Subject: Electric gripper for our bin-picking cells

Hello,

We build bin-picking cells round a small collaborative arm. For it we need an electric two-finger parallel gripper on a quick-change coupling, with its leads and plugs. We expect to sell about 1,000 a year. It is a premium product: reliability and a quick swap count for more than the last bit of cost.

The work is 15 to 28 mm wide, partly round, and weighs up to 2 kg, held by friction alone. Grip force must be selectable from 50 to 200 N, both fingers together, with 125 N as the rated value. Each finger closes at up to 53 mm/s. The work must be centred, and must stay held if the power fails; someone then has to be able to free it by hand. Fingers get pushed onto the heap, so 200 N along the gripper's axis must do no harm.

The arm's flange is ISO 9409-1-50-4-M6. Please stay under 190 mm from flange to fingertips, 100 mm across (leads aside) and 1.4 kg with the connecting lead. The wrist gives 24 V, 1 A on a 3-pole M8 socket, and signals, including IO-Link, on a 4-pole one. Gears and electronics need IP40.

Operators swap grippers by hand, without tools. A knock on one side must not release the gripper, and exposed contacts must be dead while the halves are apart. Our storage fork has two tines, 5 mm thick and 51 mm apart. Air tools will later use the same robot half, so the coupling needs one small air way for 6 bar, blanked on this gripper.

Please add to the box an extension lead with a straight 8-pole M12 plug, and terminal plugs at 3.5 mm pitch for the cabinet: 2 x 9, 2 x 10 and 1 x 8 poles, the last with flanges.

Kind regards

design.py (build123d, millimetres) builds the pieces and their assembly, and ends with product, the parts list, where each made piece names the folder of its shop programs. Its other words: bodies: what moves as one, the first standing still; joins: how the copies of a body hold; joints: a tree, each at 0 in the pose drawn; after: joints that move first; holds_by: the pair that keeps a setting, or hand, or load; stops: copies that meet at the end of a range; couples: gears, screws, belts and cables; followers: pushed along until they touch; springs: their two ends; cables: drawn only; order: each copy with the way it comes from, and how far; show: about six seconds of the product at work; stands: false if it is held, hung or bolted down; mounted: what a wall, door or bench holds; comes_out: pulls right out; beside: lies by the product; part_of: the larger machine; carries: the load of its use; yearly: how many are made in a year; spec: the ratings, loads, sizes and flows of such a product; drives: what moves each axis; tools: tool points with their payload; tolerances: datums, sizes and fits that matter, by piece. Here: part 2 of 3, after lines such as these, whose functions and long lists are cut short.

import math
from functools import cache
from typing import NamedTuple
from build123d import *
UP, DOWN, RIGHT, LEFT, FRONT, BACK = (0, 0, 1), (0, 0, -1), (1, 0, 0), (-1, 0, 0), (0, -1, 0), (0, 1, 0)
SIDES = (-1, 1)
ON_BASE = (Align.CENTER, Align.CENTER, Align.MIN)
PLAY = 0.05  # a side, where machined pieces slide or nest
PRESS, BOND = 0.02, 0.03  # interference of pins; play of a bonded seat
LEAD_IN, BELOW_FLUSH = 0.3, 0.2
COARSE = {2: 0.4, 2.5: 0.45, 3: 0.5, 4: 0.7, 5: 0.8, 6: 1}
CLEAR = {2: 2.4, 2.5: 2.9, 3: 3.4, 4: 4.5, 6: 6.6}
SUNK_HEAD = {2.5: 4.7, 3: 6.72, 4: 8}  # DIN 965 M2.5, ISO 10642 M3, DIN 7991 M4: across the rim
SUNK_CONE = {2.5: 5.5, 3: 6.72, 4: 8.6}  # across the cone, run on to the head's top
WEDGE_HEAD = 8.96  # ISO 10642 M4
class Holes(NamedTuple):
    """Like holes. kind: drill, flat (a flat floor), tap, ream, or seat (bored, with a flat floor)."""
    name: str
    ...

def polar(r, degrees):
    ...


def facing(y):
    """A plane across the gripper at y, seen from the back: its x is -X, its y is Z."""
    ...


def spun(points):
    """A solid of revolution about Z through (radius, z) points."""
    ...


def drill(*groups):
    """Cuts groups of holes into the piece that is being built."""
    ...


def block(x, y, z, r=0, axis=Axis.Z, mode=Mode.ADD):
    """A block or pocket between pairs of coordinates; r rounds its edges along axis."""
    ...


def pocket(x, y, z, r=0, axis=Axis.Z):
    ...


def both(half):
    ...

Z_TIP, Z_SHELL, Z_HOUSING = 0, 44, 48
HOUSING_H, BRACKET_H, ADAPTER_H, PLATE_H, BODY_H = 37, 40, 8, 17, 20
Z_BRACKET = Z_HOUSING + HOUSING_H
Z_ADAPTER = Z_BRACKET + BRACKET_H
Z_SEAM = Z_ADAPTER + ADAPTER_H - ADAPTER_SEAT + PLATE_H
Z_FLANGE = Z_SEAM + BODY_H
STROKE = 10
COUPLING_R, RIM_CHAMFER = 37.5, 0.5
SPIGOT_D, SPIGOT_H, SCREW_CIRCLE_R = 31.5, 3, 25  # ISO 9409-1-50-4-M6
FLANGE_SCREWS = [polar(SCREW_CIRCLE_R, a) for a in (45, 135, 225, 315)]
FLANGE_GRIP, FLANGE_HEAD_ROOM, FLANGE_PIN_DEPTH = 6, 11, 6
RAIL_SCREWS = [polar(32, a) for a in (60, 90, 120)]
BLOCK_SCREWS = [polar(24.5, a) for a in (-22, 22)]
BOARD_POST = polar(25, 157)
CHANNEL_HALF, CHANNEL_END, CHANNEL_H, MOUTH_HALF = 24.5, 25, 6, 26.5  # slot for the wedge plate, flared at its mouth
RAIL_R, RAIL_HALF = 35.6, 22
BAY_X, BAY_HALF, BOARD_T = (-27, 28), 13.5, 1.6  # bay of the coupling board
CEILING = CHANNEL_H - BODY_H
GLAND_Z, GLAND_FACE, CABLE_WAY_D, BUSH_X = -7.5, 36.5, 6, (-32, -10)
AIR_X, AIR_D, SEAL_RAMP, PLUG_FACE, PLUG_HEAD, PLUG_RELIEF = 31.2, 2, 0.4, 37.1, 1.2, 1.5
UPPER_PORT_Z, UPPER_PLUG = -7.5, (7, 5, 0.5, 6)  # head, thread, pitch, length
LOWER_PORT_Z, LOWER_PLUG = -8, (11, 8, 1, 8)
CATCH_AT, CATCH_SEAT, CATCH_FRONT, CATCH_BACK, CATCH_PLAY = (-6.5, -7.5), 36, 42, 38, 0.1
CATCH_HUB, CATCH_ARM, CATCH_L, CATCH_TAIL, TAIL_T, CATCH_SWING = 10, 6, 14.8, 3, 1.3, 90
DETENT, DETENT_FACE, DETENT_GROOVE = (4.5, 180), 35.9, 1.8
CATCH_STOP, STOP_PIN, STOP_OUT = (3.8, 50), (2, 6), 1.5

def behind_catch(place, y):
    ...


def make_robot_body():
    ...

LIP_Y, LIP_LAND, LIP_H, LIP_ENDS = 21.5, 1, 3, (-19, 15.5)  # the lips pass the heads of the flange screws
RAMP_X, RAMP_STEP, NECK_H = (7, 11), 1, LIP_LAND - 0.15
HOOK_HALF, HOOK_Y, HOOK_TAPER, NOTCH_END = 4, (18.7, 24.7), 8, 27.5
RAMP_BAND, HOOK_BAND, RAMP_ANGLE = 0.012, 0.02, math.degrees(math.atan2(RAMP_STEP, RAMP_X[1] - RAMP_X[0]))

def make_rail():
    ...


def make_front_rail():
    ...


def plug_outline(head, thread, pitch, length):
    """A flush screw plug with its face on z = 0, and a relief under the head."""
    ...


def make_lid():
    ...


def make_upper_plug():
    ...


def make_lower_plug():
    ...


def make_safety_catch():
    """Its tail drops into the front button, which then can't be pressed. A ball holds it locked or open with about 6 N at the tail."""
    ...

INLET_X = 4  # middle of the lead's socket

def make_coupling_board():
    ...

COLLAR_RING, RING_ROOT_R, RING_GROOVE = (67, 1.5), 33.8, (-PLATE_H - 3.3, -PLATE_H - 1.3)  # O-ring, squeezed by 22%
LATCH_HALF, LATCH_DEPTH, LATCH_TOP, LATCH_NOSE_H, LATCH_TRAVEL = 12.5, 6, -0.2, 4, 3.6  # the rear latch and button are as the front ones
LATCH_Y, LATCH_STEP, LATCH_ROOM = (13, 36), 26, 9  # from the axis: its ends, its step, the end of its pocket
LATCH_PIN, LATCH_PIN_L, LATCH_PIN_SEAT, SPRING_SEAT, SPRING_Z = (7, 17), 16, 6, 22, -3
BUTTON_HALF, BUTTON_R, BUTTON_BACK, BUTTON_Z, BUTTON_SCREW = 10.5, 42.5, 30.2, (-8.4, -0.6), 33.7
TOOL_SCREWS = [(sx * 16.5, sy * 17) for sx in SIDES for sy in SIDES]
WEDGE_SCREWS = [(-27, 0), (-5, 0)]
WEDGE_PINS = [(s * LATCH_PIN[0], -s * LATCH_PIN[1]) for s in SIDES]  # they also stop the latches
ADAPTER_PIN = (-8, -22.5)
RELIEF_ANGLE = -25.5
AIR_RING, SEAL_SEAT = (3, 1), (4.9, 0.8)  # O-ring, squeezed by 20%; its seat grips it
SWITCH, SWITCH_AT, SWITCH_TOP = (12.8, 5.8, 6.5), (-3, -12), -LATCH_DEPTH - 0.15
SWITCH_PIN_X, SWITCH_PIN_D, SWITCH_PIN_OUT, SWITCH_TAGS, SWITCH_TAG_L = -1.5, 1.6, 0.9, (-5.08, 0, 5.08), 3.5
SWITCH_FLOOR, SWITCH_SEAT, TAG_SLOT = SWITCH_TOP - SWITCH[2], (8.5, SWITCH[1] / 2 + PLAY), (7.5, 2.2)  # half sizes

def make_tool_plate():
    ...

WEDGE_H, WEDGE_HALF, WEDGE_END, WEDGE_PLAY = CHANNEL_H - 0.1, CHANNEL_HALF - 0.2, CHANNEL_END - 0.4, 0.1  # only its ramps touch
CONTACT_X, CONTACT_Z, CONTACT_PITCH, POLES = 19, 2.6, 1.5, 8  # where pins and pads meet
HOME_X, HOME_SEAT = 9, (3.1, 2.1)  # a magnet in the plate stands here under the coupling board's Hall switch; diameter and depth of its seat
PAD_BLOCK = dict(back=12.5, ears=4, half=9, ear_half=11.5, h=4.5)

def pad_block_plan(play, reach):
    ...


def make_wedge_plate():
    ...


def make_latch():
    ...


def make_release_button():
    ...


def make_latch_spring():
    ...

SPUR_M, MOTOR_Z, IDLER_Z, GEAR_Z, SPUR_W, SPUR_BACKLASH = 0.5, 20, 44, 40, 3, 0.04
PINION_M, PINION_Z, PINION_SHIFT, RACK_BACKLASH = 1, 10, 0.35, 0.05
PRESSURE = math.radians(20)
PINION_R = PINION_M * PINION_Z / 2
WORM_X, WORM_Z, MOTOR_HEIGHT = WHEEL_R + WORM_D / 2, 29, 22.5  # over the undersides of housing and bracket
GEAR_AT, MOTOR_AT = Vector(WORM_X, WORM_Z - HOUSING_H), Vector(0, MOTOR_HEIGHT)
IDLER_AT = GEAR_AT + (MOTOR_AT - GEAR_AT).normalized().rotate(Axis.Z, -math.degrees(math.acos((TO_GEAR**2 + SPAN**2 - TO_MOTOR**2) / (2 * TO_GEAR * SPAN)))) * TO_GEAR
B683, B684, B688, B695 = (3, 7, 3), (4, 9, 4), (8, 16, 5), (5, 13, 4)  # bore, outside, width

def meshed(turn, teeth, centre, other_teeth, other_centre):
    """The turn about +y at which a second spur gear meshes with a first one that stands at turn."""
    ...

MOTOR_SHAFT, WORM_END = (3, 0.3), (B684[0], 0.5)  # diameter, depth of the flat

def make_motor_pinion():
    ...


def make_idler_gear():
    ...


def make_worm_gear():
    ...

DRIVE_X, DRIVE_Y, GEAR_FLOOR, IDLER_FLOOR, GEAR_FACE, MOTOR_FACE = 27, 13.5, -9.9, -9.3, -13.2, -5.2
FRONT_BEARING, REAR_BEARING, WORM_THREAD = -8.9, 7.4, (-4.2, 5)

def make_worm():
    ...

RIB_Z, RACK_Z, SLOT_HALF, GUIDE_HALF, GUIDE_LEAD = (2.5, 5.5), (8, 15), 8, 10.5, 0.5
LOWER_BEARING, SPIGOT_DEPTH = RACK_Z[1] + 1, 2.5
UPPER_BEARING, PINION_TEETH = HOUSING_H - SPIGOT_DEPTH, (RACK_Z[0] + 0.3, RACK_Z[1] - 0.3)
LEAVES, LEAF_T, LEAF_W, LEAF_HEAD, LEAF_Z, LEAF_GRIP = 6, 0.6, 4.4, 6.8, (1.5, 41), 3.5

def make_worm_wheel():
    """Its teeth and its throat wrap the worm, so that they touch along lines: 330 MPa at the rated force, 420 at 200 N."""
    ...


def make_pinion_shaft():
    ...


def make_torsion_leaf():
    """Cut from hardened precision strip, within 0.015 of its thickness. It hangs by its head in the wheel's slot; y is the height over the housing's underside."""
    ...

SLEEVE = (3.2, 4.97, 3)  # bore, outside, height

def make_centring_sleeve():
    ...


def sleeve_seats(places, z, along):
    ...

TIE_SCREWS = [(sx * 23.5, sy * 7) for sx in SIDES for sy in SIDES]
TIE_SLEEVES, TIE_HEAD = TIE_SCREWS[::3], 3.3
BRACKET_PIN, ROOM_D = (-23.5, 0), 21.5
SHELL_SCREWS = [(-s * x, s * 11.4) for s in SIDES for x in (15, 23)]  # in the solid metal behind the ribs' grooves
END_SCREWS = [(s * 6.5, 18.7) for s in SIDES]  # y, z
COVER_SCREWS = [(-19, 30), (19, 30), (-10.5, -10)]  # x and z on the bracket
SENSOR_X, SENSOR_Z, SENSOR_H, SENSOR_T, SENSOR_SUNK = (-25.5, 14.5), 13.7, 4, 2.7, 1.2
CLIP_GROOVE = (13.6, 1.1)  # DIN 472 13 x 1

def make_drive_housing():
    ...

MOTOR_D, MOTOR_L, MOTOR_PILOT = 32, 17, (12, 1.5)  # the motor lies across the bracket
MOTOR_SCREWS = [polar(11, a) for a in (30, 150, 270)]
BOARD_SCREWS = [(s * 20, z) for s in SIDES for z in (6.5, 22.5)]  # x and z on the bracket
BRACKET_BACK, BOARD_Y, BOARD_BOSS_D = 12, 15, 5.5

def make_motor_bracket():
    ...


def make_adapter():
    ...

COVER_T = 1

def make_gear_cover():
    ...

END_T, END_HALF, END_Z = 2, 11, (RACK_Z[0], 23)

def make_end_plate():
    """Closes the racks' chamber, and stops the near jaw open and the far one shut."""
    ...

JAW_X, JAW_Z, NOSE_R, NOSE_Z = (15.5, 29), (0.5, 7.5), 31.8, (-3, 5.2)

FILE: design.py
RACK_TIP, RACK_GAPS, MAGNET_X, GUIDE_PLAY, JAW_HALF = STROKE - DRIVE_X, range(-1, 5), 1.5, 0.04, SLOT_HALF - 0.2
RACK_LINE = PINION_R + PINION_SHIFT * PINION_M
RACK_FACE = RACK_LINE - PINION_M
CARRIER_SLEEVES, CARRIER_SCREWS = [(19.5, 0), (25.5, 0)], [(22.7, s * 5.5) for s in SIDES]
JAW_HOLES = [
    Holes("carrier screws", [(*p, JAW_Z[0]) for p in CARRIER_SCREWS], UP, 2.5, 4.6, "tap"),
    sleeve_seats(CARRIER_SLEEVES, JAW_Z[0], UP),
    Holes("magnet", [(MAGNET_X, -GUIDE_HALF + GUIDE_PLAY, sum(RACK_Z) / 2)], BACK, 3.1, 2.1, "flat"),
]


def make_jaw(stock=0.0, teeth=True):
    """It slides on its rack arm, 44 long, and on a rib opposite, which leaves the rack's cutter free. stock: what is left on these for grinding."""
    play, lead = GUIDE_PLAY - stock, GUIDE_LEAD + stock
    with BuildPart() as jaw:
        block((RACK_TIP, DRIVE_X), (play - GUIDE_HALF, -RACK_FACE), (RACK_Z[0] + play, RACK_Z[1] - play))
        tip, heel = (jaw.faces().sort_by(Axis.X)[k].edges() for k in (0, -1))
        chamfer([*tip.sort_by(Axis.Y)[:3], heel.sort_by(Axis.Z)[-1]], lead)
        block((JAW_X[0], DRIVE_X), (-JAW_HALF, -RACK_FACE), (JAW_Z[1], RACK_Z[0] + GUIDE_PLAY))
        block(JAW_X, both(JAW_HALF), JAW_Z)
        with BuildSketch(Plane.XY.offset(NOSE_Z[0])):  # the nose, round like the shell that it closes
            Circle(NOSE_R)
            with Locations((JAW_X[1], 0)):
                Rectangle(NOSE_R, 2 * JAW_HALF, align=(Align.MIN, Align.CENTER), mode=Mode.INTERSECT)
        extrude(amount=NOSE_Z[1] - NOSE_Z[0])
        with BuildSketch(Plane.XY.offset(RIB_Z[0] + play)) as rib:
            Polygon((JAW_X[0], 0), (JAW_X[1], 0), (JAW_X[1], GUIDE_HALF - play), (JAW_X[0], GUIDE_HALF - play), align=None)
            chamfer(rib.vertices().group_by(Axis.Y)[-1].sort_by(Axis.X)[0], GUIDE_LEAD + lead)
        extrude(amount=RIB_Z[1] - RIB_Z[0] - 2 * play)
        if teeth:
            wide, narrow = (math.pi * PINION_M / 4 + RACK_BACKLASH / 2 + k * PINION_M * math.tan(PRESSURE) for k in (1, -1.25))
            root = RACK_LINE + 1.25 * PINION_M
            with BuildSketch(Plane.XY.offset(JAW_Z[1])):
                with Locations(*[(k * math.pi * PINION_M, 0) for k in RACK_GAPS]):
                    Polygon((-wide, -RACK_FACE), (-narrow, -root), (narrow, -root), (wide, -RACK_FACE), align=None)
            extrude(amount=RACK_Z[1], mode=Mode.SUBTRACT)
        drill(*JAW_HOLES)
    return jaw.part


# Heights over the fingertip.
FINGER_X, FINGER_HALF, FINGER_H, FINGER_EDGE = (17.5, 33), 7.5, 43.5, 1
PAD_X, PAD_H, PAD_SCREW_Z, PAD_SEAT, PAD_DRAFT = (16, 22.5), 18.5, 12.5, (5, 3), 1
POST_X, POST_HALF, POST_END, POST_TOP, POST_CHAMFER = (17.5, 27.5), 5, 22.5, Z_HOUSING + JAW_Z[0] - Z_TIP, 0.8
FINGER_SCREWS_Z, FINGER_HEAD = (27.5, 38.5), (7.4, 3)
FINGER_PIN_Z, FINGER_PIN_IN, FINGER_PIN_OUT = sum(FINGER_SCREWS_Z) / 2, 5.7, 2.3
# The carrier's head runs on as a tongue over the shell's floor, so that no hole opens there for a fingertip
HEAD_X, HEAD_Z, NECK_X, SCREW_WAY_D = (STROKE + 0.3, JAW_X[1] - 0.1), POST_TOP - 2.2, 2 * STROKE + 0.4, 4.8
CARRIER_HOLES = [
    Holes("carrier screws", [(*p, POST_END) for p in CARRIER_SCREWS], UP, CLEAR[2.5], POST_TOP - POST_END, through=True, counter=(SCREW_WAY_D, HEAD_Z - POST_END)),
    sleeve_seats(CARRIER_SLEEVES, POST_TOP, DOWN),
    Holes("finger screws", [(POST_X[1], 0, z) for z in FINGER_SCREWS_Z], LEFT, 4, POST_X[1] - POST_X[0], "tap", through=True),
    Holes("finger pin", [(POST_X[1], 0, FINGER_PIN_Z)], LEFT, 3 - PRESS, FINGER_PIN_IN, "ream"),
    Holes("way of a pin punch", [(POST_X[1], 0, FINGER_PIN_Z)], LEFT, 2, POST_X[1] - POST_X[0], through=True),
]
FINGER_HOLES = [
    Holes("finger screws", [(FINGER_X[1], 0, z) for z in FINGER_SCREWS_Z], LEFT, CLEAR[4], FINGER_X[1] - POST_X[1], through=True, counter=FINGER_HEAD),
    Holes("finger pin", [(POST_X[1], 0, FINGER_PIN_Z)], RIGHT, 3, FINGER_PIN_OUT + 0.2, "ream"),
    Holes("pad screw", [(PAD_X[1], 0, PAD_SCREW_Z)], RIGHT, 2.5, 5.5, "tap"),
]


def make_finger_carrier():
    with BuildPart() as carrier:
        block(POST_X, both(POST_HALF), (POST_END, POST_TOP))
        chamfer(carrier.edges().filter_by(Axis.X).group_by(Axis.Z)[0], POST_CHAMFER)
        block(HEAD_X, both(JAW_HALF), (HEAD_Z, POST_TOP))
        pocket((0, NECK_X), both(JAW_HALF), (FINGER_H, HEAD_Z))  # passes the shell's floor
        drill(*CARRIER_HOLES)
    return carrier.part


def make_finger():
    with BuildPart() as finger:
        block(FINGER_X, both(FINGER_HALF), (0, FINGER_H))
        chamfer(finger.edges().filter_by(Axis.Z), FINGER_EDGE)
        pocket((0, PAD_X[1]), both(FINGER_HALF), (0, PAD_H + 0.2))
        pocket((0, POST_X[1]), both(POST_HALF + PLAY), (POST_END - 1.3, 2 * FINGER_H), 2.1, Axis.X)
        drill(*FINGER_HOLES)
    return finger.part


PAD_T, PAD_GROOVE = PAD_X[1] - PAD_X[0], (3, 0.7)  # a prism for round work: width, depth


def make_pad():
    """Its back lies on z = 0; y runs up from the fingertip."""
    with BuildPart() as pad:
        with BuildSketch():
            RectangleRounded(2 * FINGER_HALF, PAD_H, 0.8, align=(Align.CENTER, Align.MIN))
        extrude(amount=PAD_T, taper=PAD_DRAFT)
        fillet(pad.edges().group_by(Axis.Z)[-1], 0.6)
        with BuildSketch(Plane.XZ):
            Polygon((-PAD_GROOVE[0] / 2, PAD_T), (0, PAD_T - PAD_GROOVE[1]), (PAD_GROOVE[0] / 2, PAD_T), align=None)
        extrude(amount=-PAD_H, mode=Mode.SUBTRACT)
        seat, slope = PAD_T - PAD_SEAT[1], math.tan(math.radians(PAD_DRAFT))
        add(Pos(0, PAD_SCREW_Z) * spun([(0, 0), (1.35, 0), (1.35 + seat * slope, seat), (PAD_SEAT[0] / 2, seat),
                                        (PAD_SEAT[0] / 2 + PAD_SEAT[1] * slope, PAD_T), (0, PAD_T)]), mode=Mode.SUBTRACT)
    return pad.part


# ---------------------------------------------------------------- shell and collar (z = 0 is the shell's lower end)
SHELL_H, SHELL_R, SLAB_HALF, WALL, DRAFT = 68.5, (34, 34.9), 17, 2, math.tan(math.radians(1))
CONE_FOOT, CONE_SLOPE, BLEND = 21, 0.76, 1.7  # the cone under the round part, and how softly it meets the slab
CREASE_R, FOOT_R = (2.5, 1.2), (2.8, 0.8)  # outside, inside
NOTCH_HALF, NOTCH_H, BRIDGE_HALF = 8.5, 10, HEAD_X[0] - 0.2
SLIT_X, SLIT_Z, SLIT_H = (-24, 14.5), 18.2, 2.4
BOSS_R, BOSS_TOP, BOSS_SEAT = 3.2, Z_HOUSING - Z_SHELL, 2.2
KEY_HOLE_D, KEY_HOLE_AT = 4.5, Pos(-WORM_X, Z_HOUSING + WORM_Z - Z_SHELL)  # seen from the back
RIM_BORE_R = 33.3


def scoop(wall):
    """What lies in front of the slab and of the cone that it blends into."""
    sections = []
    for z in range(-2, 53, 3):
        slab = SLAB_HALF - wall + z * DRAFT
        cone = max(SLAB_HALF - wall * math.hypot(1, CONE_SLOPE) + (z - CONE_FOOT) * CONE_SLOPE, 0)
        face = [Vector(x, -slab - BLEND * math.log1p(math.exp((math.sqrt(max(cone**2 - x**2, 0)) - slab) / BLEND)), z) for x in range(-36, 37, 3)]
        rest = Wire.make_polygon([face[-1], (36, -50, z), (-36, -50, z), face[0]], close=False)
        sections.append(Wire([Edge.make_spline(face, parameters=list(range(len(face)))), *rest.edges()]))
    return Solid.make_loft(sections)


@cache
def shell_body(inside):
    """The shell's outer body, or the room in it."""
    wall = WALL * inside
    with BuildPart() as body:
        with Locations((0, 0, wall)):
            Cone(SHELL_R[0] - wall, RIM_BORE_R if inside else SHELL_R[1], SHELL_H - wall, align=ON_BASE)
        front = scoop(wall)
        add([front, front.rotate(Axis.Z, 180)], mode=Mode.SUBTRACT)
        fillet([e for e in body.edges().filter_by(GeomType.BSPLINE) if e.bounding_box().size.Z > 5], CREASE_R[inside])
        fillet(body.faces().sort_by(Axis.Z)[0].edges(), FOOT_R[inside])
    return body.part


def shell_notches():
    """The ways of the jaws and carriers; the cavity forms them."""
    with BuildPart() as ways:
        with BuildSketch(Plane.YZ.offset(BRIDGE_HALF)) as notch:
            flare = (NOTCH_H + 1) * DRAFT
            Polygon((-NOTCH_HALF - flare, -1), (NOTCH_HALF + flare, -1), (NOTCH_HALF, NOTCH_H), (-NOTCH_HALF, NOTCH_H), align=None)
            fillet(notch.vertices().group_by(Axis.Y)[-1], 1)
        extrude(amount=SHELL_R[1])
        mirror(about=Plane.YZ)
    return ways.part


def shell_screw_holes():
    return [Pos(*p) * spun([(0, -1), (2.1, -1), (2.05, BOSS_SEAT), (1.2, BOSS_SEAT), (1.17, BOSS_TOP + 1), (0, BOSS_TOP + 1)]) for p in SHELL_SCREWS]


def shell_bosses():
    """Pads that carry the screws; they run into the wall."""
    with BuildPart() as bosses:
        with BuildSketch(Plane.XY.offset(WALL - 0.5)):
            with Locations(*[(x, y + math.copysign(1, y)) for x, y in SHELL_SCREWS]):
                SlotOverall(2 * BOSS_R + 0.8, 2 * BOSS_R, rotation=90)
        extrude(amount=BOSS_TOP - WALL + 0.5, taper=1)
    return bosses.part


def shell_windows():
    """The slit over the sensor and the hole for the hexagon key; slides form them."""
    with BuildPart() as slit:
        with BuildSketch(Plane.XZ.offset(SLAB_HALF - WALL - 1)):
            with Locations((sum(SLIT_X) / 2, SLIT_Z)):
                SlotOverall(SLIT_X[1] - SLIT_X[0], SLIT_H)
        extrude(amount=2 * SHELL_R[0], taper=-1)
    with BuildPart() as key:
        with Locations(facing(SLAB_HALF - WALL - 1) * KEY_HOLE_AT):
            Cone(KEY_HOLE_D / 2, KEY_HOLE_D / 2 + 2 * SHELL_R[0] * DRAFT, 2 * SHELL_R[0], align=ON_BASE)
    return slit.part, key.part


def make_shell():
    with BuildPart() as shell:
        add(shell_body(False))
        add(shell_body(True).cut(shell_bosses()), mode=Mode.SUBTRACT)
        add([shell_notches(), *shell_screw_holes(), *shell_windows()], mode=Mode.SUBTRACT)
    return shell.part


WINDOW_T, WINDOW_PLAY = 2, 0.1


def make_window():
    """Dark strip that shuts the slit against dust."""
    with BuildPart() as window:
        with BuildSketch():
            SlotOverall(SLIT_X[1] - SLIT_X[0] - 2 * WINDOW_PLAY, SLIT_H - 2 * WINDOW_PLAY)
        extrude(amount=WINDOW_T)
    return window.part


DUST_SEAL_Z, DUST_SEAL_T = 8.4, 3  # over the housing's underside
DUST_SEAL_R, DUST_SEAL_HALF, DUST_SEAL_HUG = 32.9, 15.7, 0.45  # housing and shell squeeze it by about 30%


def make_dust_seal():
    """Foam round housing and end plates: it parts the gears and electrics from the open ways of the jaws."""
    with BuildPart() as seal:
        with BuildSketch() as ring:
            Circle(DUST_SEAL_R)
            Rectangle(2 * DUST_SEAL_R + 1, 2 * DUST_SEAL_HALF, mode=Mode.INTERSECT)
            fillet(ring.vertices(), 2)
            RectangleRounded(2 * (DRIVE_X - DUST_SEAL_HUG), 2 * (DRIVE_Y - DUST_SEAL_HUG), 1, mode=Mode.SUBTRACT)
            RectangleRounded(2 * (DRIVE_X + END_T - DUST_SEAL_HUG), 2 * END_HALF, 0.5, mode=Mode.SUBTRACT)
        extrude(amount=DUST_SEAL_T)
    return seal.part


COLLAR_PLAY, COLLAR_BORE_R = 0.3, (32, 35)  # it slides on from below, over the open jaws and the O-ring
COLLAR_H, COLLAR_TOP_R, COLLAR_LIP, SEAM_GAP = Z_SEAM - PLATE_H - Z_SHELL - SHELL_H - COLLAR_PLAY, 37.3, 2.5, 0.35
COLLAR_FLARE = [(0.05, 2.5), (0.35, 5.5), (1.15, 9), (1.95, 12.5), (2.3, 15.5)]  # gain in radius, height


def collar_walls():
    """Outer and inner line of the collar's section, from the bottom up; z = 0 rests on the shell."""
    r, lip, (low, high) = SHELL_R[1], RIM_BORE_R - 0.15, COLLAR_BORE_R
    outer = [Wire.make_polygon([(lip - 0.15, 0, -COLLAR_LIP), (lip, 0, 0), (r - 0.6, 0, 0), (r - 0.6 + SEAM_GAP * DRAFT, 0, SEAM_GAP), (r, 0, SEAM_GAP)], close=False),
             Edge.make_spline([Vector(r, 0, SEAM_GAP), *[Vector(r + gain, 0, z) for gain, z in COLLAR_FLARE], Vector(COLLAR_TOP_R, 0, COLLAR_H)])]
    inner = Wire.make_polygon([(lip - 0.15, 0, -COLLAR_LIP), (low, 0, -COLLAR_LIP), (low + 0.05, 0, 0.2), (r - WALL, 0, 2.2), (r - WALL + 0.35, 0, 6), (high - 0.1, 0, 14),
                               (high, 0, COLLAR_H - 0.8), (high + 0.4, 0, COLLAR_H), (COLLAR_TOP_R, 0, COLLAR_H)], close=False)
    return [*outer[0].edges(), outer[1]], list(inner.edges())


def make_collar():
    with BuildPart() as collar:
        outer, inner = collar_walls()
        revolve(Face(Wire(outer + inner)), Axis.Z)
    return collar.part


# ---------------------------------------------------------------- controller board
BOARD_HALF, BOARD_Z, BOARD_R = 23, (3, 35), 2  # x and z on the bracket; the board's own x is -X
TOOL_SOCKET_X, MOTOR_SOCKET_X, SOCKET_Z, SENSOR_SOCKET_X = 7, -7, 30, -10  # the first two face outward, the last down
PLUG_OUT = 2


def make_controller_board():
    with BuildPart() as board:
        block(both(BOARD_HALF), BOARD_Z, (0, BOARD_T), BOARD_R)
        with Locations(*BOARD_SCREWS):
            Hole(2.7 / 2)
    return board.part


# ---------------------------------------------------------------- bought parts
def hexagon_socket(af, top, depth):
    with BuildSketch(Plane.XY.offset(top)) as hexagon:
        RegularPolygon(af / 2, 6, major_radius=False)
    extrude(hexagon.sketch, -depth, mode=Mode.SUBTRACT)


def shank(d, length):
    return [(d / 2, 0.12 * d - length), (0.38 * d, -length), (0, -length)]


def make_cap_screw(d, length, low=False):
    head, af = {2: (3.8, 1.5), 2.5: (4.5, 2), 3: (5.5, 2.5), 4: (7, 2.5 if low else 3), 6: (10, 5)}[d]
    h = 0.7 * d if low else d
    with BuildPart() as screw:
        add(spun([(0, h), (head / 2 - 0.08 * d, h), (head / 2, h - 0.08 * d), (head / 2, 0), (d / 2, 0), *shank(d, length)]))
        hexagon_socket(af, h, 0.55 * h)
    return screw.part


def make_sunk_screw(d, length, sharp_head=0):
    head, cone = sharp_head or SUNK_HEAD[d], sharp_head or SUNK_CONE[d]
    with BuildPart() as screw:
        rim = [(head / 2, (head - cone) / 2)] if head < cone else []
        add(spun([(0, 0), (head / 2, 0), *rim, (d / 2, (d - cone) / 2), *shank(d, length)]))
        hexagon_socket({2.5: 1.5, 3: 2, 4: 2.5}[d], 0, 0.42 * d)
    return screw.part


def make_button_screw(d, length):
    with BuildPart() as screw:
        add(spun([(0, 0.56 * d), (0.4 * d, 0.56 * d), (0.86 * d, 0.22 * d), (0.94 * d, 0.08 * d), (0.94 * d, 0), (d / 2, 0), *shank(d, length)]))
        hexagon_socket(0.6 * d, 0.56 * d, 0.4 * d)
    return screw.part


SHOULDER_L = CATCH_FRONT - CATCH_SEAT


def make_shoulder_screw():
    with BuildPart() as screw:
        add(spun([(0, 1.8), (4, 1.8), (4, 0), (2, 0), (2, -SHOULDER_L), (1.5, -SHOULDER_L), *shank(3, SHOULDER_L + 5)]))
        fillet(screw.edges().group_by(Axis.Z)[-1], 1.4)
        hexagon_socket(2.5, 1.8, 1.6)
    return screw.part


def make_set_screw(d, length):
    with BuildPart() as screw:
        add(spun([(0, 0), (d / 2, 0), *shank(d, length)]))
        hexagon_socket(d / 2, 0, d / 2)
    return screw.part


def make_pin(d, length):
    with BuildPart() as pin:
        Cylinder(d / 2, length, align=ON_BASE)
        chamfer(pin.edges().filter_by(GeomType.CIRCLE), 0.1 * d)
    return pin.part


def make_ring(bore, outside, h):
    with BuildPart() as ring:
        Cylinder(outside / 2, h, align=ON_BASE)
        Hole(bore / 2)
    return ring.part


def make_bearing(bore, outside, width):
    """Inner and outer ring."""
    return make_ring(bore, bore + 0.32 * (outside - bore), width), make_ring(bore + 0.39 * (outside - bore), outside, width)


def make_o_ring(bore, cord):
    with BuildPart() as ring:
        Torus((bore + cord) / 2, cord / 2)
    return ring.part


PLUNGER_L, BALL_D = 9, 2.5
BALL_LIFT = DETENT_GROOVE / 2 - BALL_D / 2 * (math.sqrt(2) - 1)  # how deep the ball lies in a groove of the catch
BALL_AT = behind_catch(DETENT, CATCH_SEAT + CATCH_PLAY + BALL_LIFT - BALL_D / 2)


def make_detent():
    """The ball plunger's sleeve, with its nose on z = 0."""
    with BuildPart() as sleeve:
        add(spun([(BALL_D / 2 + 0.05, -0.6 * PLUNGER_L), (BALL_D / 2 + 0.05, 0), (1.8, 0), (2, -0.2), *shank(4, PLUNGER_L), (0, -0.6 * PLUNGER_L)]))
        pocket(both(2), both(0.3), (-0.5, 0))
    return sleeve.part


def make_detent_ball():
    with BuildPart() as ball:
        Sphere(BALL_D / 2)
    return ball.part


def make_lock_switch():
    """Its top lies on z = 0."""
    length, width, h = SWITCH
    with BuildPart() as switch:
        block(both(length / 2), both(width / 2), (-h, 0), 0.4, Axis.Y)
        with Locations((SWITCH_PIN_X, 0, 0)):
            Hole(SWITCH_PIN_D / 2 + PLAY, 2.2)
        for x in SWITCH_TAGS:
            block((x - 0.25, x + 0.25), both(0.6), (-h - SWITCH_TAG_L, -h))
    return switch.part


def make_lock_switch_pin():
    with BuildPart() as pin:
        with Locations((SWITCH_PIN_X, 0, -1.2)):
            Cylinder(SWITCH_PIN_D / 2, 1.2 + SWITCH_PIN_OUT, align=ON_BASE)
        fillet(pin.edges().group_by(Axis.Z)[-1], 0.3)
    return pin.part


def make_circlip():
    outer = CLIP_GROOVE[0] / 2
    with BuildPart() as clip:
        with BuildSketch():
            Circle(outer)
            with Locations((0, -0.35)):
                Circle(outer - 1.45, mode=Mode.SUBTRACT)
            with Locations(*[(s * 3.2, -4.2) for s in SIDES]):
                Circle(1.4)
                Circle(0.75, mode=Mode.SUBTRACT)
            Rectangle(3.6, 2 * outer, align=(Align.CENTER, Align.MAX), mode=Mode.SUBTRACT)
        extrude(amount=1)
    return clip.part


MOTOR_LEAD_Y = 4  # where the leads leave the motor's top


def make_motor_stator():
    """Its mounting face is z = 0 and the shaft points to -z."""
    with BuildPart() as stator:
        add(spun([(1.6, -MOTOR_PILOT[1]), (MOTOR_PILOT[0] / 2 - 0.01, -MOTOR_PILOT[1]), (MOTOR_PILOT[0] / 2 - 0.01, 0), (MOTOR_D / 2, 0), (MOTOR_D / 2, MOTOR_L - 0.5),
                  (MOTOR_D / 2 - 0.5, MOTOR_L), (0, MOTOR_L), (0, 16), (15, 16), (15, 11.5), (1.6, 11.5)]))
        with Locations(*[(x, y, 0) for x, y in MOTOR_SCREWS]):
            Cylinder(1.5, 5, align=ON_BASE, mode=Mode.SUBTRACT)
    return stator.part


def make_motor_rotor():
    with BuildPart() as rotor:
        end, r = GEAR_FACE - MOTOR_FACE, MOTOR_SHAFT[0] / 2
        add(spun([(0, end), (r - 0.2, end), (r, end + 0.2), (r, 11.6), (14.8, 11.6), (14.8, 15.9), (0, 15.9)]))
        pocket((r - MOTOR_SHAFT[1], 2 * r), both(r), (end, end + SPUR_W))
    return rotor.part


def make_position_sensor():
    with BuildPart() as sensor:
        block(SENSOR_X, (-SENSOR_T, 0), both(SENSOR_H / 2), 0.5, Axis.Y)
    return sensor.part


def make_socket(width, depth, h):
    """It lies on z = 0, with its mouth at y = 0, facing +y."""
    with BuildPart() as socket:
        block(both(width / 2), (-depth, 0), (0, h))
        pocket(both(width / 2 - 0.6), (-0.6 * depth, 0), (0.6, h - 0.6))
        pocket(both(1), (-0.4 * depth, 0), (h - 0.6, h))  # the way of the plug's key
    return socket.part


def make_plug(width, depth, h):
    with BuildPart() as plug:
        block(both(width / 2 - 0.59), (-0.6 * depth, PLUG_OUT), (0.62, h - 0.62))
        block(both(0.95), (-0.4 * depth, PLUG_OUT), (h - 0.62, h))
    return plug.part


PHD8, PHD10, PH3, GH8 = (9.9, 6, 5), (11.9, 6, 5), (7.9, 7.6, 4.8), (13.25, 4.05, 4.25)  # JST: width, depth, height
CONTACTS_Y = [(k - (POLES - 1) / 2) * CONTACT_PITCH for k in range(POLES)]
PIN_BLOCK_X, PIN_BLOCK_Z = (CONTACT_X + 0.8, 27), (0.4, CHANNEL_H + 0.1)  # over the seam


def make_pin_block():
    with BuildPart() as pins:
        block(PIN_BLOCK_X, both(12.5), PIN_BLOCK_Z, 1)
        with Locations(*[Location((CONTACT_X, y, CONTACT_Z), (0, 90, 0)) for y in CONTACTS_Y]):
            Cylinder(0.4, 1, align=ON_BASE)
        with Locations(*[(*p, PIN_BLOCK_Z[0]) for p in BLOCK_SCREWS]):
            Cylinder(1.5, CHANNEL_H, align=ON_BASE, mode=Mode.SUBTRACT)
    return pins.part


def make_pad_block():
    with BuildPart() as pads:
        extrude(pad_block_plan(0, CONTACT_X), PAD_BLOCK["h"])
    return pads.part


def make_hall_switch():
    with BuildPart() as switch:
        block(both(1.2), both(1.45), (0, 1.1))
    return switch.part


GLAND_OUT = 7


def make_gland():
    with BuildPart() as gland:
        with BuildSketch(Plane.XY.offset(1.2)):
            RegularPolygon(5.5, 6, major_radius=False)
        extrude(amount=2.5)
        add(spun([(0, GLAND_OUT), (3.2, GLAND_OUT), (4.5, GLAND_OUT - 1.5), (4.5, 1.2), (5.4, 1.2), (5.4, 0), (4, 0), *shank(8, 4)]))
        Hole(LEAD_D / 2 + 0.05)
    return gland.part


def make_label(foot_r, top_r, h, arc):
    """A blank foil on a round wall, centred on +x."""
    with BuildPart() as label:
        add(spun([(foot_r, 0), (foot_r + 0.15, 0), (top_r + 0.15, h), (top_r, h)]))
        half = foot_r * math.sin(math.radians(arc / 2))
        block((0, 2 * foot_r), both(half), (0, h), 1, Axis.X, Mode.INTERSECT)
    return label.part


def make_key_foil():
    """A foil dot over the shell's key hole; the key pierces it."""
    with BuildPart() as foil:
        with Locations(facing(0) * KEY_HOLE_AT):
            Cylinder(4, SHELL_R[1], align=ON_BASE)
        add(Pos(0, 0.2) * shell_body(False), mode=Mode.INTERSECT)
        add(shell_body(False), mode=Mode.SUBTRACT)
    return foil.part


# ---------------------------------------------------------------- leads and plugs
LEAD_D, LEAD_Z, FORK_X, FORK_L, KNEE_X, BOOT_L = 4.2, 159.3, -46, 5, -69, 22
WRIST_PLUGS = [(-127, -7), (-116, 7.5)]


def make_fork():
    """The moulded joint of the two leads; they leave along +z."""
    with BuildPart() as fork:
        with BuildSketch():
            Ellipse(LEAD_D / 2 + 0.2, LEAD_D / 2 + 0.1)
        with BuildSketch(Plane.XY.offset(FORK_L)):
            Ellipse(LEAD_D / 2 + 1.5, LEAD_D / 2 + 0.2)
        loft()
    return fork.part


def make_supply_plug():
    """The angled plug's overmould, with grip ribs on its back; its cable leaves along +x."""
    with BuildPart() as body:
        block(both(4.4), both(4), (-5, 3), 2.2)
        add(spun([(0, 3), (4.2, 3), (4.2, 5.5), (0, 5.5)]))
        add(Plane.YZ * spun([(0, 0), (3.7, 0), (3.5, 13.5), (3.1, 14), (3.1, 18.5), (3.6, 19), (3.6, BOOT_L - 0.5), (2.6, BOOT_L), (0, BOOT_L)]))
        block((3, 6.5), both(1), (3, 5.3), 0.8, Axis.Y)  # the lug for a marker
        for z in (-3.2, -1.2, 0.8):
            pocket((-5, -3.2), both(4), (z, z + 0.8))
    return body.part


def make_signal_plug():
    """The angled plug's overmould, with a stepped boot; its cable leaves along +x."""
    with BuildPart() as body:
        add(spun([(0, -5), (3.6, -5), (4.4, -4.2), (4.4, 5.5), (0, 5.5)]))
        add(Plane.YZ * spun([(0, 0), (4.2, 0), (4.2, 11), (3.9, 11.3), (3.9, 15.5), (2.9, 16.2), (2.9, 19), (3.5, 19.3), (3.5, BOOT_L - 0.5), (2.6, BOOT_L), (0, BOOT_L)]))
    return body.part


def make_m8_nut(knurled):  # M8 x 1, IEC 61076-2-104
    """A hexagon, and over it a knurl or a groove."""
    with BuildPart() as nut:
        grip = [(4.6, 8), (4.6, 12)] if knurled else [(3.7, 8), (3.7, 9.6), (4.7, 9.6), (4.7, 12)]
        add(spun([(3.2, 8), *grip, (4, 12.7), (4, 17.5), (3.2, 17.5)]))
        if knurled:
            with Locations((0, 0, 8)):
                with PolarLocations(4.8, 16):
                    Cylinder(0.45, 4.7, align=ON_BASE, mode=Mode.SUBTRACT)
        with BuildSketch(Plane.XY.offset(5.5)):
            RegularPolygon(4.5, 6, major_radius=False)
            Circle(4.9, mode=Mode.INTERSECT)
            Circle(3.2, mode=Mode.SUBTRACT)
        extrude(amount=2.5)
    return nut.part


def make_insert(r, z, poles):
    """A plug's shroud, with its pins."""
    with BuildPart() as insert:
        add(spun([(0, z[0]), (r, z[0]), (r, z[1]), (r - 0.7, z[1]), (r - 0.7, z[1] - 5), (0, z[1] - 5)]))
        with Locations((0, 0, z[1] - 5)):
            with PolarLocations(r / 2, poles):
                Cylinder(0.4, 4.5, align=ON_BASE)
    return insert.part


M12_GRIP_L, M12_RING_L, M12_L = 32.5, 5, 46.5


def make_m12_grip():
    with BuildPart() as grip:
        add(spun([(0, 0), (4.6, 0), (5.6, 1), (5.6, 3), (5.1, 3.5), (5.3, 10), (6.8, 15), (7.2, M12_GRIP_L), (0, M12_GRIP_L)]))
        with Locations((0, 0, 14)):
            with PolarLocations(8, 8):
                Cylinder(1.6, M12_GRIP_L, align=ON_BASE, mode=Mode.SUBTRACT)
    return grip.part


def make_m12_nut():  # M12 x 1, IEC 61076-2-101
    with BuildPart() as nut:
        ring = M12_GRIP_L + M12_RING_L
        add(spun([(5, M12_GRIP_L), (7, M12_GRIP_L), (7.5, M12_GRIP_L + 0.5), (7.5, ring), (6, ring + 1), (6, M12_L - 0.5), (5.5, M12_L), (5, M12_L)]))
    return nut.part


TERMINAL_PITCH, STRIPPED = 3.5, 10  # the length of wire that a terminal takes


def make_terminal_plug(poles, rows, depth, flange=0):
    """Its noses point along +x from x = 0."""
    half, row_h = poles * TERMINAL_PITCH / 2 + 0.2, 8
    with BuildPart() as plug:
        block((-depth, 0), both(half), (0, rows * row_h), 0.4)
        if flange:
            block((-6, 0), both(half + flange), (0, row_h), 0.4)
            with Locations(*[Location((0, s * (half + flange / 2), row_h / 2), (0, 90, 0)) for s in SIDES]):
                Cylinder(1.25, 4, align=ON_BASE)  # its captive screws
            pocket((-4.2, -3.9), both(half), (row_h - 0.3, row_h))  # the seam of its cover
        for row in range(rows):
            if row:
                pocket((-depth, 0), (-half, 0.4 - half), (row * row_h - 0.3, row * row_h + 0.3))
            for y in ((k - (poles - 1) / 2) * TERMINAL_PITCH for k in range(poles)):
                z = row * (row_h + 1) + 1.5
                block((0, 6.3), (y - 1.5, y + 1.5), (z, z + 4), 0.7, Axis.X)
                pocket((3, 6.3), (y - 0.6, y + 0.6), (z + 1.4, z + 2.6))
                pocket((-depth, STRIPPED - depth), (y - 1.1, y + 1.1), (z + 0.8, z + 3.2))
                if flange:
                    pocket((-2.6, -1.4), (y - 0.6, y + 0.6), (row_h - 0.8, row_h))  # the window of a contact's barb
                else:
                    block((-depth - 0.7, -depth), (y - 1.3, y + 1.3), (z + 3.4, z + 5), 0.3, Axis.Y)  # the button that frees a wire
    return plug.part


# ---------------------------------------------------------------- places
def aimed(at, way):
    """Stands a piece at a point with its z along way."""
    return Plane(at, z_dir=way).location


def copies(name, count):
    return [f"{name}-{k + 1}" for k in range(count)]


FLANGE, SEAM, HOUSING, BRACKET, ADAPTER, TIP, SHELL = (Pos(0, 0, z) for z in (Z_FLANGE, Z_SEAM, Z_HOUSING, Z_BRACKET, Z_ADAPTER, Z_TIP, Z_SHELL))
TURNS = [Rot(0, 0, 0), Rot(0, 0, 180)]  # right and left, or front and rear
Z_WORM, Z_MOTOR, Z_IDLER, Z_BAY = Z_HOUSING + WORM_Z, Z_BRACKET + MOTOR_HEIGHT, Z_BRACKET + IDLER_AT.Y, Z_FLANGE + CEILING + 0.1
IDLER_TURN = meshed(0, GEAR_Z, GEAR_AT, IDLER_Z, IDLER_AT)
MOTOR_TURN = meshed(IDLER_TURN, IDLER_Z, IDLER_AT, MOTOR_Z, MOTOR_AT)
PLUG_Y, SENSOR_PLUG_Y = BOARD_Y + BOARD_T + PHD8[1] + PLUG_OUT, BOARD_Y + BOARD_T + PH3[2] / 2
LEAD_X, Z_TAGS = CONTACT_X - 3.3, Z_SEAM + SWITCH_FLOOR - SWITCH_TAG_L
LABEL_ANGLE = -70.5
COIL_AT, COIL_R, COIL_D, COIL_TURNS, COIL_END, COIL_TAIL = (-39.5, -84.5), 62.3, 5.3, 3, 40, 120
COIL_START = COIL_END + 360 * COIL_TURNS
M12_FROM, M12_WAY = Vector(30.5, -83.5, 16.7), Vector(0.48, -0.85, -0.235).normalized()


def along_y(x, y, z):
    return Pos(x, 0, z) * facing(y).location


if __name__ == "__main__":
    latch, button, spring = make_latch(), make_release_button(), make_latch_spring()
    jaw, carrier, finger, pad, sleeve = make_jaw(), make_finger_carrier(), make_finger(), make_pad(), make_centring_sleeve()
    end_plate, leaf, pin_3x8, sunk_25x6 = make_end_plate(), make_torsion_leaf(), make_pin(3, 8), make_sunk_screw(2.5, 6)
    b683, b684, b688, b695 = (make_bearing(*size) for size in (B683, B684, B688, B695))
    switch_places = [turn * SEAM * Pos(*SWITCH_AT, SWITCH_TOP) for turn in TURNS]
    catch_place = Plane((CATCH_AT[0], -CATCH_SEAT, Z_FLANGE + CATCH_AT[1]), x_dir=RIGHT, z_dir=FRONT).location
    end_places = [turn * HOUSING * Plane.YZ.offset(DRIVE_X).location for turn in TURNS]
    pad_places = [turn * TIP * Plane((PAD_X[1], 0, 0), x_dir=FRONT, z_dir=LEFT).location for turn in TURNS]
    cover_place = BRACKET * Plane.XZ.offset(DRIVE_Y).location
    board_place = along_y(0, BOARD_Y, Z_BRACKET)
    top_sockets = [board_place * Pos(-x, SOCKET_Z + PHD8[2] / 2, BOARD_T + PHD8[1]) * Rot(90, 0, 0) for x in (TOOL_SOCKET_X, MOTOR_SOCKET_X)]
    sensor_socket = board_place * Pos(-SENSOR_SOCKET_X, BOARD_Z[0], BOARD_T) * Rot(0, 0, 180)

    inlet = Pos(INLET_X - GH8[1] / 2, 0, Z_BAY + BOARD_T) * Rot(0, 0, 90)
    shaft_bearings = [HOUSING * Pos(0, 0, z) for z in (LOWER_BEARING, UPPER_BEARING)]
    wrist = [Pos(*p, LEAD_Z) for p in WRIST_PLUGS]
    m12 = aimed(M12_FROM, M12_WAY)
    label_r = [SHELL_R[0] + (SHELL_R[1] - SHELL_R[0]) * z / SHELL_H for z in (55.5, 66)]
    assembly = Compound(children=[
        FLANGE * make_robot_body(),  # Robot body-1
        SEAM * make_rail(),  # Rail-1
        SEAM * make_front_rail(),  # Front rail-1
        FLANGE * Pos(0, 0, SPIGOT_H) * make_lid(),  # Lid-1
        FLANGE * Pos(SCREW_CIRCLE_R, 0, -FLANGE_PIN_DEPTH) * make_pin(6, 12),  # Flange pin-1
        *[FLANGE * aimed((*p, -FLANGE_GRIP), DOWN) * make_cap_screw(6, 14) for p in FLANGE_SCREWS],  # Flange screw
        *[turn * FLANGE * Pos(*p, -BELOW_FLUSH) * make_sunk_screw(4, 18) for turn in TURNS for p in RAIL_SCREWS],  # Rail screw
        *[FLANGE * Pos(*p, -BELOW_FLUSH) * make_sunk_screw(3, 18) for p in BLOCK_SCREWS],  # Pin block screw
        FLANGE * Pos(*BOARD_POST, -BELOW_FLUSH) * make_sunk_screw(2.5, 12),  # Post screw-1
        Pos(0, 0, Z_BAY) * make_coupling_board(),  # Coupling board-1
        Pos(*BOARD_POST, Z_BAY + BOARD_T) * make_ring(2.5, 5.1, 3),  # Board post-1
        SEAM * make_pin_block(),  # Pin block-1
        inlet * make_socket(*GH8),  # Inlet socket-1
        inlet * make_plug(*GH8),  # Inlet plug-1
        Pos(HOME_X, 0, Z_BAY + BOARD_T) * make_hall_switch(),  # Hall switch-1
        FLANGE * aimed((-GLAND_FACE, 0, GLAND_Z), LEFT) * make_gland(),  # Gland-1
        FLANGE * aimed((BUSH_X[0], 0, GLAND_Z), RIGHT) * make_ring(4.8, CABLE_WAY_D + 0.05, BUSH_X[1] - BUSH_X[0]),  # Cable bush-1
        FLANGE * Plane((PLUG_FACE, 0, UPPER_PORT_Z), x_dir=BACK, z_dir=RIGHT).location * make_upper_plug(),  # Upper plug-1
        FLANGE * Rot(0, 0, LABEL_ANGLE) * Pos(0, 0, -18) * make_label(COUPLING_R, COUPLING_R, 10.7, 42),  # Name plate-1
        FLANGE * aimed(behind_catch(DETENT, DETENT_FACE), FRONT) * make_detent(),  # Detent-1
        FLANGE * Pos(*BALL_AT) * make_detent_ball(),  # Detent ball-1
        FLANGE * aimed(behind_catch(CATCH_STOP, CATCH_SEAT + STOP_OUT), BACK) * make_pin(*STOP_PIN),  # Stop pin-1
        catch_place * Pos(0, 0, CATCH_PLAY) * make_safety_catch(),  # Safety catch-1
        catch_place * Pos(0, 0, SHOULDER_L) * make_shoulder_screw(),  # Catch screw-1
        Plane((FORK_X, 0, Z_FLANGE + GLAND_Z), x_dir=BACK, z_dir=LEFT).location * make_fork(),  # Lead fork-1
        wrist[0] * make_supply_plug(),  # Supply plug-1
        wrist[0] * make_m8_nut(False),  # Supply plug nut-1
        wrist[0] * make_insert(3.2, (5.5, 20.5), 3),  # Supply plug insert-1
        wrist[1] * make_signal_plug(),  # Signal plug-1
        wrist[1] * make_m8_nut(True),  # Signal plug nut-1
        wrist[1] * make_insert(3.2, (5.5, 21), 4),  # Signal plug insert-1
        SEAM * make_tool_plate(),  # Tool plate-1
        SEAM * make_wedge_plate(),  # Wedge plate-1
        SEAM * make_pad_block(),  # Contact pads-1
        *[turn * SEAM * latch for turn in TURNS],  # Latch
        *[turn * SEAM * button for turn in TURNS],  # Release button
        *[turn * SEAM * aimed((0, -BUTTON_SCREW, BUTTON_Z[0] + BELOW_FLUSH), DOWN) * sunk_25x6 for turn in TURNS],  # Button screw
        *[turn * SEAM * aimed((0, -LATCH_ROOM, SPRING_Z), FRONT) * spring for turn in TURNS],  # Latch spring
        *[SEAM * Pos(*p, -LATCH_DEPTH - LATCH_PIN_SEAT) * make_pin(3, LATCH_PIN_L) for p in WEDGE_PINS[::-1]],  # Latch pin
        *[place * make_lock_switch() for place in switch_places],  # Lock switch
        *[place * make_lock_switch_pin() for place in switch_places],  # Lock switch pin
        *[SEAM * Pos(*p, WEDGE_H - BELOW_FLUSH) * make_sunk_screw(4, 12, WEDGE_HEAD) for p in WEDGE_SCREWS],  # Wedge screw
        *[SEAM * Pos(*p, WEDGE_H - BELOW_FLUSH) * make_sunk_screw(4, 30, WEDGE_HEAD) for p in TOOL_SCREWS],  # Tool screw
        SEAM * Pos(AIR_X, 0, -SEAL_SEAT[1] / 2) * make_o_ring(*AIR_RING),  # Air seal-1
        SEAM * Pos(0, 0, sum(RING_GROOVE) / 2) * make_o_ring(*COLLAR_RING),  # Collar seal-1
        SEAM * Plane((PLUG_FACE, 0, LOWER_PORT_Z), x_dir=BACK, z_dir=RIGHT).location * make_lower_plug(),  # Lower plug-1
        SEAM * aimed((*polar(COUPLING_R - 0.2, RELIEF_ANGLE), LOWER_PORT_Z), (*polar(1, RELIEF_ANGLE), 0)) * make_set_screw(4, 4),  # Blanking screw-1
        ADAPTER * make_adapter(),  # Adapter-1
        ADAPTER * Pos(*ADAPTER_PIN, ADAPTER_H - 4) * pin_3x8,  # Dowel-1
        BRACKET * Pos(*BRACKET_PIN, -4) * pin_3x8,  # Dowel-2
        *[turn * TIP * aimed((POST_X[1] + FINGER_PIN_OUT, 0, FINGER_PIN_Z), LEFT) * pin_3x8 for turn in TURNS],  # Dowel
        *[ADAPTER * Pos(*p, ADAPTER_H - TIE_HEAD) * make_cap_screw(3, 50) for p in TIE_SCREWS],  # Tie screw
        *[ADAPTER * Pos(*p, -SLEEVE[2] / 2) * sleeve for p in TIE_SLEEVES],  # Centring sleeve
        *[turn * HOUSING * Pos(*p, JAW_Z[0] - SLEEVE[2] / 2) * sleeve for turn in TURNS for p in CARRIER_SLEEVES],  # Centring sleeve
        BRACKET * make_motor_bracket(),  # Motor bracket-1
        HOUSING * make_drive_housing(),  # Drive housing-1
        along_y(0, MOTOR_FACE, Z_MOTOR) * make_motor_stator(),  # Motor stator-1
        along_y(0, MOTOR_FACE, Z_MOTOR) * Rot(0, 0, MOTOR_TURN) * make_motor_rotor(),  # Motor rotor-1
        *[aimed((x, IDLER_FLOOR + BELOW_FLUSH, Z_MOTOR + z), FRONT) * make_sunk_screw(3, 8) for x, z in MOTOR_SCREWS],  # Motor screw
        along_y(0, GEAR_FACE, Z_MOTOR) * Rot(0, 0, MOTOR_TURN) * make_motor_pinion(),  # Motor pinion-1
        along_y(IDLER_AT.X, GEAR_FACE, Z_IDLER) * Rot(0, 0, IDLER_TURN) * make_idler_gear(),  # Idler gear-1
        along_y(IDLER_AT.X, GEAR_FACE, Z_IDLER) * b683[0],  # Idler bearing inner-1
        along_y(IDLER_AT.X, GEAR_FACE, Z_IDLER) * b683[1],  # Idler bearing outer-1
        along_y(IDLER_AT.X, GEAR_FACE, Z_IDLER) * make_pin(3, 6),  # Idler axle-1
        along_y(WORM_X, GEAR_FACE, Z_WORM) * make_worm_gear(),  # Worm gear-1
        along_y(WORM_X, 0, Z_WORM) * make_worm(),  # Worm-1
        along_y(WORM_X, FRONT_BEARING, Z_WORM) * b684[0],  # Front bearing inner-1
        along_y(WORM_X, FRONT_BEARING, Z_WORM) * b684[1],  # Front bearing outer-1
        along_y(WORM_X, REAR_BEARING, Z_WORM) * b695[0],  # Thrust bearing inner-1
        along_y(WORM_X, REAR_BEARING, Z_WORM) * b695[1],  # Thrust bearing outer-1
        along_y(WORM_X, REAR_BEARING + B695[2] + PLAY, Z_WORM) * make_circlip(),  # Circlip-1
        HOUSING * Rot(0, 0, 90) * make_pinion_shaft(),  # Pinion shaft-1
        Pos(0, 0, Z_WORM) * Rot(0, 0, 90) * make_worm_wheel(),  # Worm wheel-1
        *[HOUSING * Plane.YZ.offset((k - LEAVES / 2) * LEAF_T).location * leaf for k in range(LEAVES)],  # Torsion leaf
        *[place * b688[0] for place in shaft_bearings],  # Shaft bearing inner
        *[place * b688[1] for place in shaft_bearings],  # Shaft bearing outer
        cover_place * make_gear_cover(),  # Gear cover-1
        *[cover_place * Pos(*p, COVER_T) * make_button_screw(2.5, 5) for p in COVER_SCREWS],  # Cover screw
        *[place * end_plate for place in end_places],  # End plate
        *[place * Pos(*p, END_T - BELOW_FLUSH) * sunk_25x6 for place in end_places for p in END_SCREWS],  # End plate screw
        HOUSING * Pos(0, SENSOR_SUNK - DRIVE_Y, SENSOR_Z) * make_position_sensor(),  # Position sensor-1
        board_place * make_controller_board(),  # Controller board-1
        *[board_place * Pos(*p, BOARD_T) * make_cap_screw(2.5, 6) for p in BOARD_SCREWS],  # Board screw
        top_sockets[0] * make_socket(*PHD8),  # Tool socket-1
        top_sockets[0] * make_plug(*PHD8),  # Tool plug-1
        top_sockets[1] * make_socket(*PHD10),  # Motor socket-1
        top_sockets[1] * make_plug(*PHD10),  # Motor plug-1
        sensor_socket * make_socket(*PH3),  # Sensor socket-1
        sensor_socket * make_plug(*PH3),  # Sensor plug-1
        *[turn * HOUSING * jaw for turn in TURNS],  # Jaw
        HOUSING * aimed((MAGNET_X, GUIDE_PLAY + 0.1 - GUIDE_HALF, sum(RACK_Z) / 2), BACK) * make_pin(3, 2),  # Magnet-1
        SEAM * Pos(HOME_X, 0, WEDGE_H - HOME_SEAT[1]) * make_pin(3, 2),  # Magnet-2
        *[turn * TIP * carrier for turn in TURNS],  # Finger carrier
        *[turn * TIP * aimed((*p, HEAD_Z), DOWN) * make_cap_screw(2.5, 6) for turn in TURNS for p in CARRIER_SCREWS],  # Carrier screw
        *[turn * TIP * finger for turn in TURNS],  # Finger
        *[turn * TIP * aimed((FINGER_X[1] - FINGER_HEAD[1], 0, z), RIGHT) * make_cap_screw(4, 10, low=True) for turn in TURNS for z in FINGER_SCREWS_Z],  # Finger screw
        *[place * pad for place in pad_places],  # Pad
        *[place * Pos(0, PAD_SCREW_Z, PAD_T - PAD_SEAT[1]) * make_cap_screw(2.5, 8) for place in pad_places],  # Pad screw
        HOUSING * Pos(0, 0, DUST_SEAL_Z) * make_dust_seal(),  # Dust seal-1
        SHELL * Pos(0, 0, SHELL_H) * make_collar(),  # Collar-1
        SHELL * make_shell(),  # Shell-1
        SHELL * Pos(sum(SLIT_X) / 2, 0, SLIT_Z) * Plane.XZ.offset(SLAB_HALF + SLIT_Z * DRAFT - WINDOW_T).location * make_window(),  # Window-1
        *[SHELL * aimed((*p, BOSS_SEAT), DOWN) * make_cap_screw(2, 6) for p in SHELL_SCREWS],  # Shell screw
        SHELL * Pos(0, 0, 55.5) * make_label(*label_r, 10.5, 15),  # Rating label-1
        SHELL * make_key_foil(),  # Key foil-1
        m12 * make_m12_grip(),  # Extension plug-1
        m12 * make_m12_nut(),  # Extension plug nut-1
        m12 * make_insert(5, (M12_GRIP_L, M12_L), 8),  # Extension plug insert-1
        Pos(-64.9, -77.8) * Rot(0, 0, -15) * make_terminal_plug(9, 2, 14.8),  # Input terminal plug-1
        Pos(-23.5, -65) * Rot(0, 0, -15) * make_terminal_plug(10, 2, 14.8),  # Output terminal plug-1
        Pos(-38.3, -105.2) * Rot(0, 0, -15) * make_terminal_plug(8, 1, 11.5, 5),  # Supply terminal plug-1
    ])


def made(name, material, finish, **more):
    return {name: {"folder": name.lower().replace(" ", "_"), "material": material, "finish": finish, **more}}


def bought(name, sold_as, finish=None, material=None, grams=None, **more):
    words = {"bought": sold_as, "finish": finish, "material": material, "grams": grams, **more}
    return {name: {word: value for word, value in words.items() if value}}


def thread(male, d, pitch, start, end, at=(0, 0)):
    return {"male": male, "d": d, "pitch": pitch, "from": [*at, start], "to": [*at, end]}


def screw_thread(d, length, sunk=False):
    return [thread(True, d, COARSE[d], (d - SUNK_CONE[d]) / 2 if sunk else 0, -length)]


def plug_thread(plug):
    return [thread(True, plug[1], plug[2], plug_outline(*plug)[5][1], -plug[3])]


def tapped(h):
    start, end = (Vector(h.at[0]) + Vector(h.along) * deep for deep in (h.counter[1], h.depth))
    return {"male": False, "d": h.d, "pitch": h.pitch, "from": list(start), "to": list(end)}


def put(names, way, travel, **more):
    return {"put": [names] if isinstance(names, str) else names, "from": way, "travel": travel, **more}


def group(name, first, *steps):
    return {"group": name, "steps": [{"put": [first] if isinstance(first, str) else first}, *steps]}


def rings(name, k=1):
    return [f"{name} bearing inner-{k}", f"{name} bearing outer-{k}"]


def unit(name):
    return [f"{name}-1", f"{name} nut-1", f"{name} insert-1"]


def coil_point(angle):
    """The extension lead's tail lies inside its lowest turn; from there it winds upward."""
    x, y = polar(COIL_R - 0.9 * COIL_D * min(max(angle - COIL_START, 0) / 60, 1), angle)
    return [COIL_AT[0] + x, COIL_AT[1] + y, COIL_D / 2 + (COIL_D + 0.1) * max(COIL_START - 60 - angle, 0) / 360]


def into_plug(x):
    """A lead's way from the adapter round into a plug on the controller."""
    z = Z_BRACKET + SOCKET_Z
    return [["gripper", [x, 20.5, Z_ADAPTER], [0, 1, -0.6]], ["gripper", [x, PLUG_Y + 4, z + 4], DOWN], ["gripper", [x, PLUG_Y, z], FRONT]]


def switch_tag(side, k, way):
    return ["gripper", [side * (SWITCH_AT[0] + SWITCH_TAGS[k]), side * SWITCH_AT[1], Z_TAGS], way]


def jaw_steps(k, way):
    sleeves, screws = [f"Centring sleeve-{2 * k + n}" for n in (1, 2)], [f"Carrier screw-{2 * k - n}" for n in (1, 0)]
    return [group(f"jaw {k}", f"Jaw-{k}", *([put("Magnet-1", FRONT, 5)] if k == 1 else []), put(sleeves, DOWN, 5),
                  put(f"Finger carrier-{k}", DOWN, 10), put(screws, DOWN, 30), put(f"Dowel-{k + 2}", way, 15)),
            put(f"@jaw {k}", way, 55), put(f"End plate-{k}", way, 10), put([f"End plate screw-{2 * k - n}" for n in (1, 0)], way, 10)]


def finger_steps(k, way):
    inward = [-v for v in way]
    return [group(f"finger {k}", f"Finger-{k}", put(f"Pad-{k}", inward, 8), put(f"Pad screw-{k}", inward, 12)),
            put(f"@finger {k}", way, 25), put([f"Finger screw-{2 * k - n}" for n in (1, 0)], way, 15)]


def latch_steps(k, way):
    return [put([f"Lock switch-{k}", f"Lock switch pin-{k}"], UP, 20),
            group(f"latch {k}", f"Latch-{k}", put(f"Release button-{k}", way, 12), put(f"Button screw-{k}", DOWN, 10), put(f"Latch spring-{k}", [-v for v in way], 15)),
            put(f"@latch {k}", UP, 15)]


def jaw_body(k):
    pairs = [f"{name}-{2 * k + n - shift}" for name, shift in (("Carrier screw", 2), ("Centring sleeve", 0)) for n in (1, 2)]
    return [f"Jaw-{k}", f"Finger carrier-{k}", f"Dowel-{k + 2}", *pairs, *(["Magnet-1"] if k == 1 else [])]


def finger_body(k):
    return [*[f"{name}-{k}" for name in ("Finger", "Pad", "Pad screw")], f"Finger screw-{2 * k - 1}", f"Finger screw-{2 * k}"]


def held(band, *faces):
    return [{"at": at, "place": band} for at in faces]


def ramps(side):
    """The middles of the ramps of the rear (1) or the front (-1) lip."""
    rise = (LIP_H - LIP_LAND) / 2
    x, y = polar(rise, 90 - RAMP_ANGLE)
    return held(RAMP_BAND, *[(s * sum(RAMP_X) / 2 + x, side * (LIP_Y - s * RAMP_STEP / 2 + y), LIP_LAND + rise) for s in SIDES])


def hook_flank(y):
    return (y - HOOK_Y[0]) * math.tan(math.radians(HOOK_TAPER)) - HOOK_HALF


def rail_tolerances(side):
    return {"datums": [(RAMP_X[0], side * NOTCH_END, CHANNEL_H), (0, side * RAIL_R, CHANNEL_H / 2)],
            "features": [*ramps(side), *held(HOOK_BAND, (hook_flank(HOOK_Y[1]), side * HOOK_Y[1], LIP_LAND))]}


def pin_places(z):
    return [{"at": (*p, z), "size": "H7", "position": HOOK_BAND} for p in WEDGE_PINS]


AL, AL7, CASE, BLACK, STEEL = "aluminium 6061-T6", "aluminium 7075-T6", "case-hardening steel 16MnCr5", "#303032 anodised", "bright steel"
MOTOR = "flat brushless motor 32 x 17, 24 V, 7200 rpm, 38 mN m at 1.2 A, 76 mN m at 2.4 A for a moment, with Hall sensors for 3 to 24 V"
PLUNGER = "ball plunger M4 x 9, steel, heavy spring, 12 to 22 N, slotted at its nose"
LOCK_SWITCH = "subminiature microswitch 12.8 x 6.5 x 5.8, 0.1 A 30 V, gold contacts"
SUPPLY_PLUG, SIGNAL_PLUG = "moulded power plug M8 A, 3 pins, angled, 24 V DC supply, 3 A", "moulded cable plug M8 A, 4 pins, angled, 30 V, 3 A"
EXTENSION = "moulded cable plug M12 A, 8 pins, straight, 30 V, 2 A, on its extension lead"
PINION_TURN = math.degrees(STROKE / PINION_R)
SWITCH_STROKE = SWITCH_TOP + SWITCH_PIN_OUT + LATCH_DEPTH
RAIL_SEAT = (0, RAIL_R, CEILING - CHANNEL_H / 2)
UNLATCHED = {"catch": CATCH_SWING, "front latch": LATCH_TRAVEL, "rear latch": LATCH_TRAVEL}
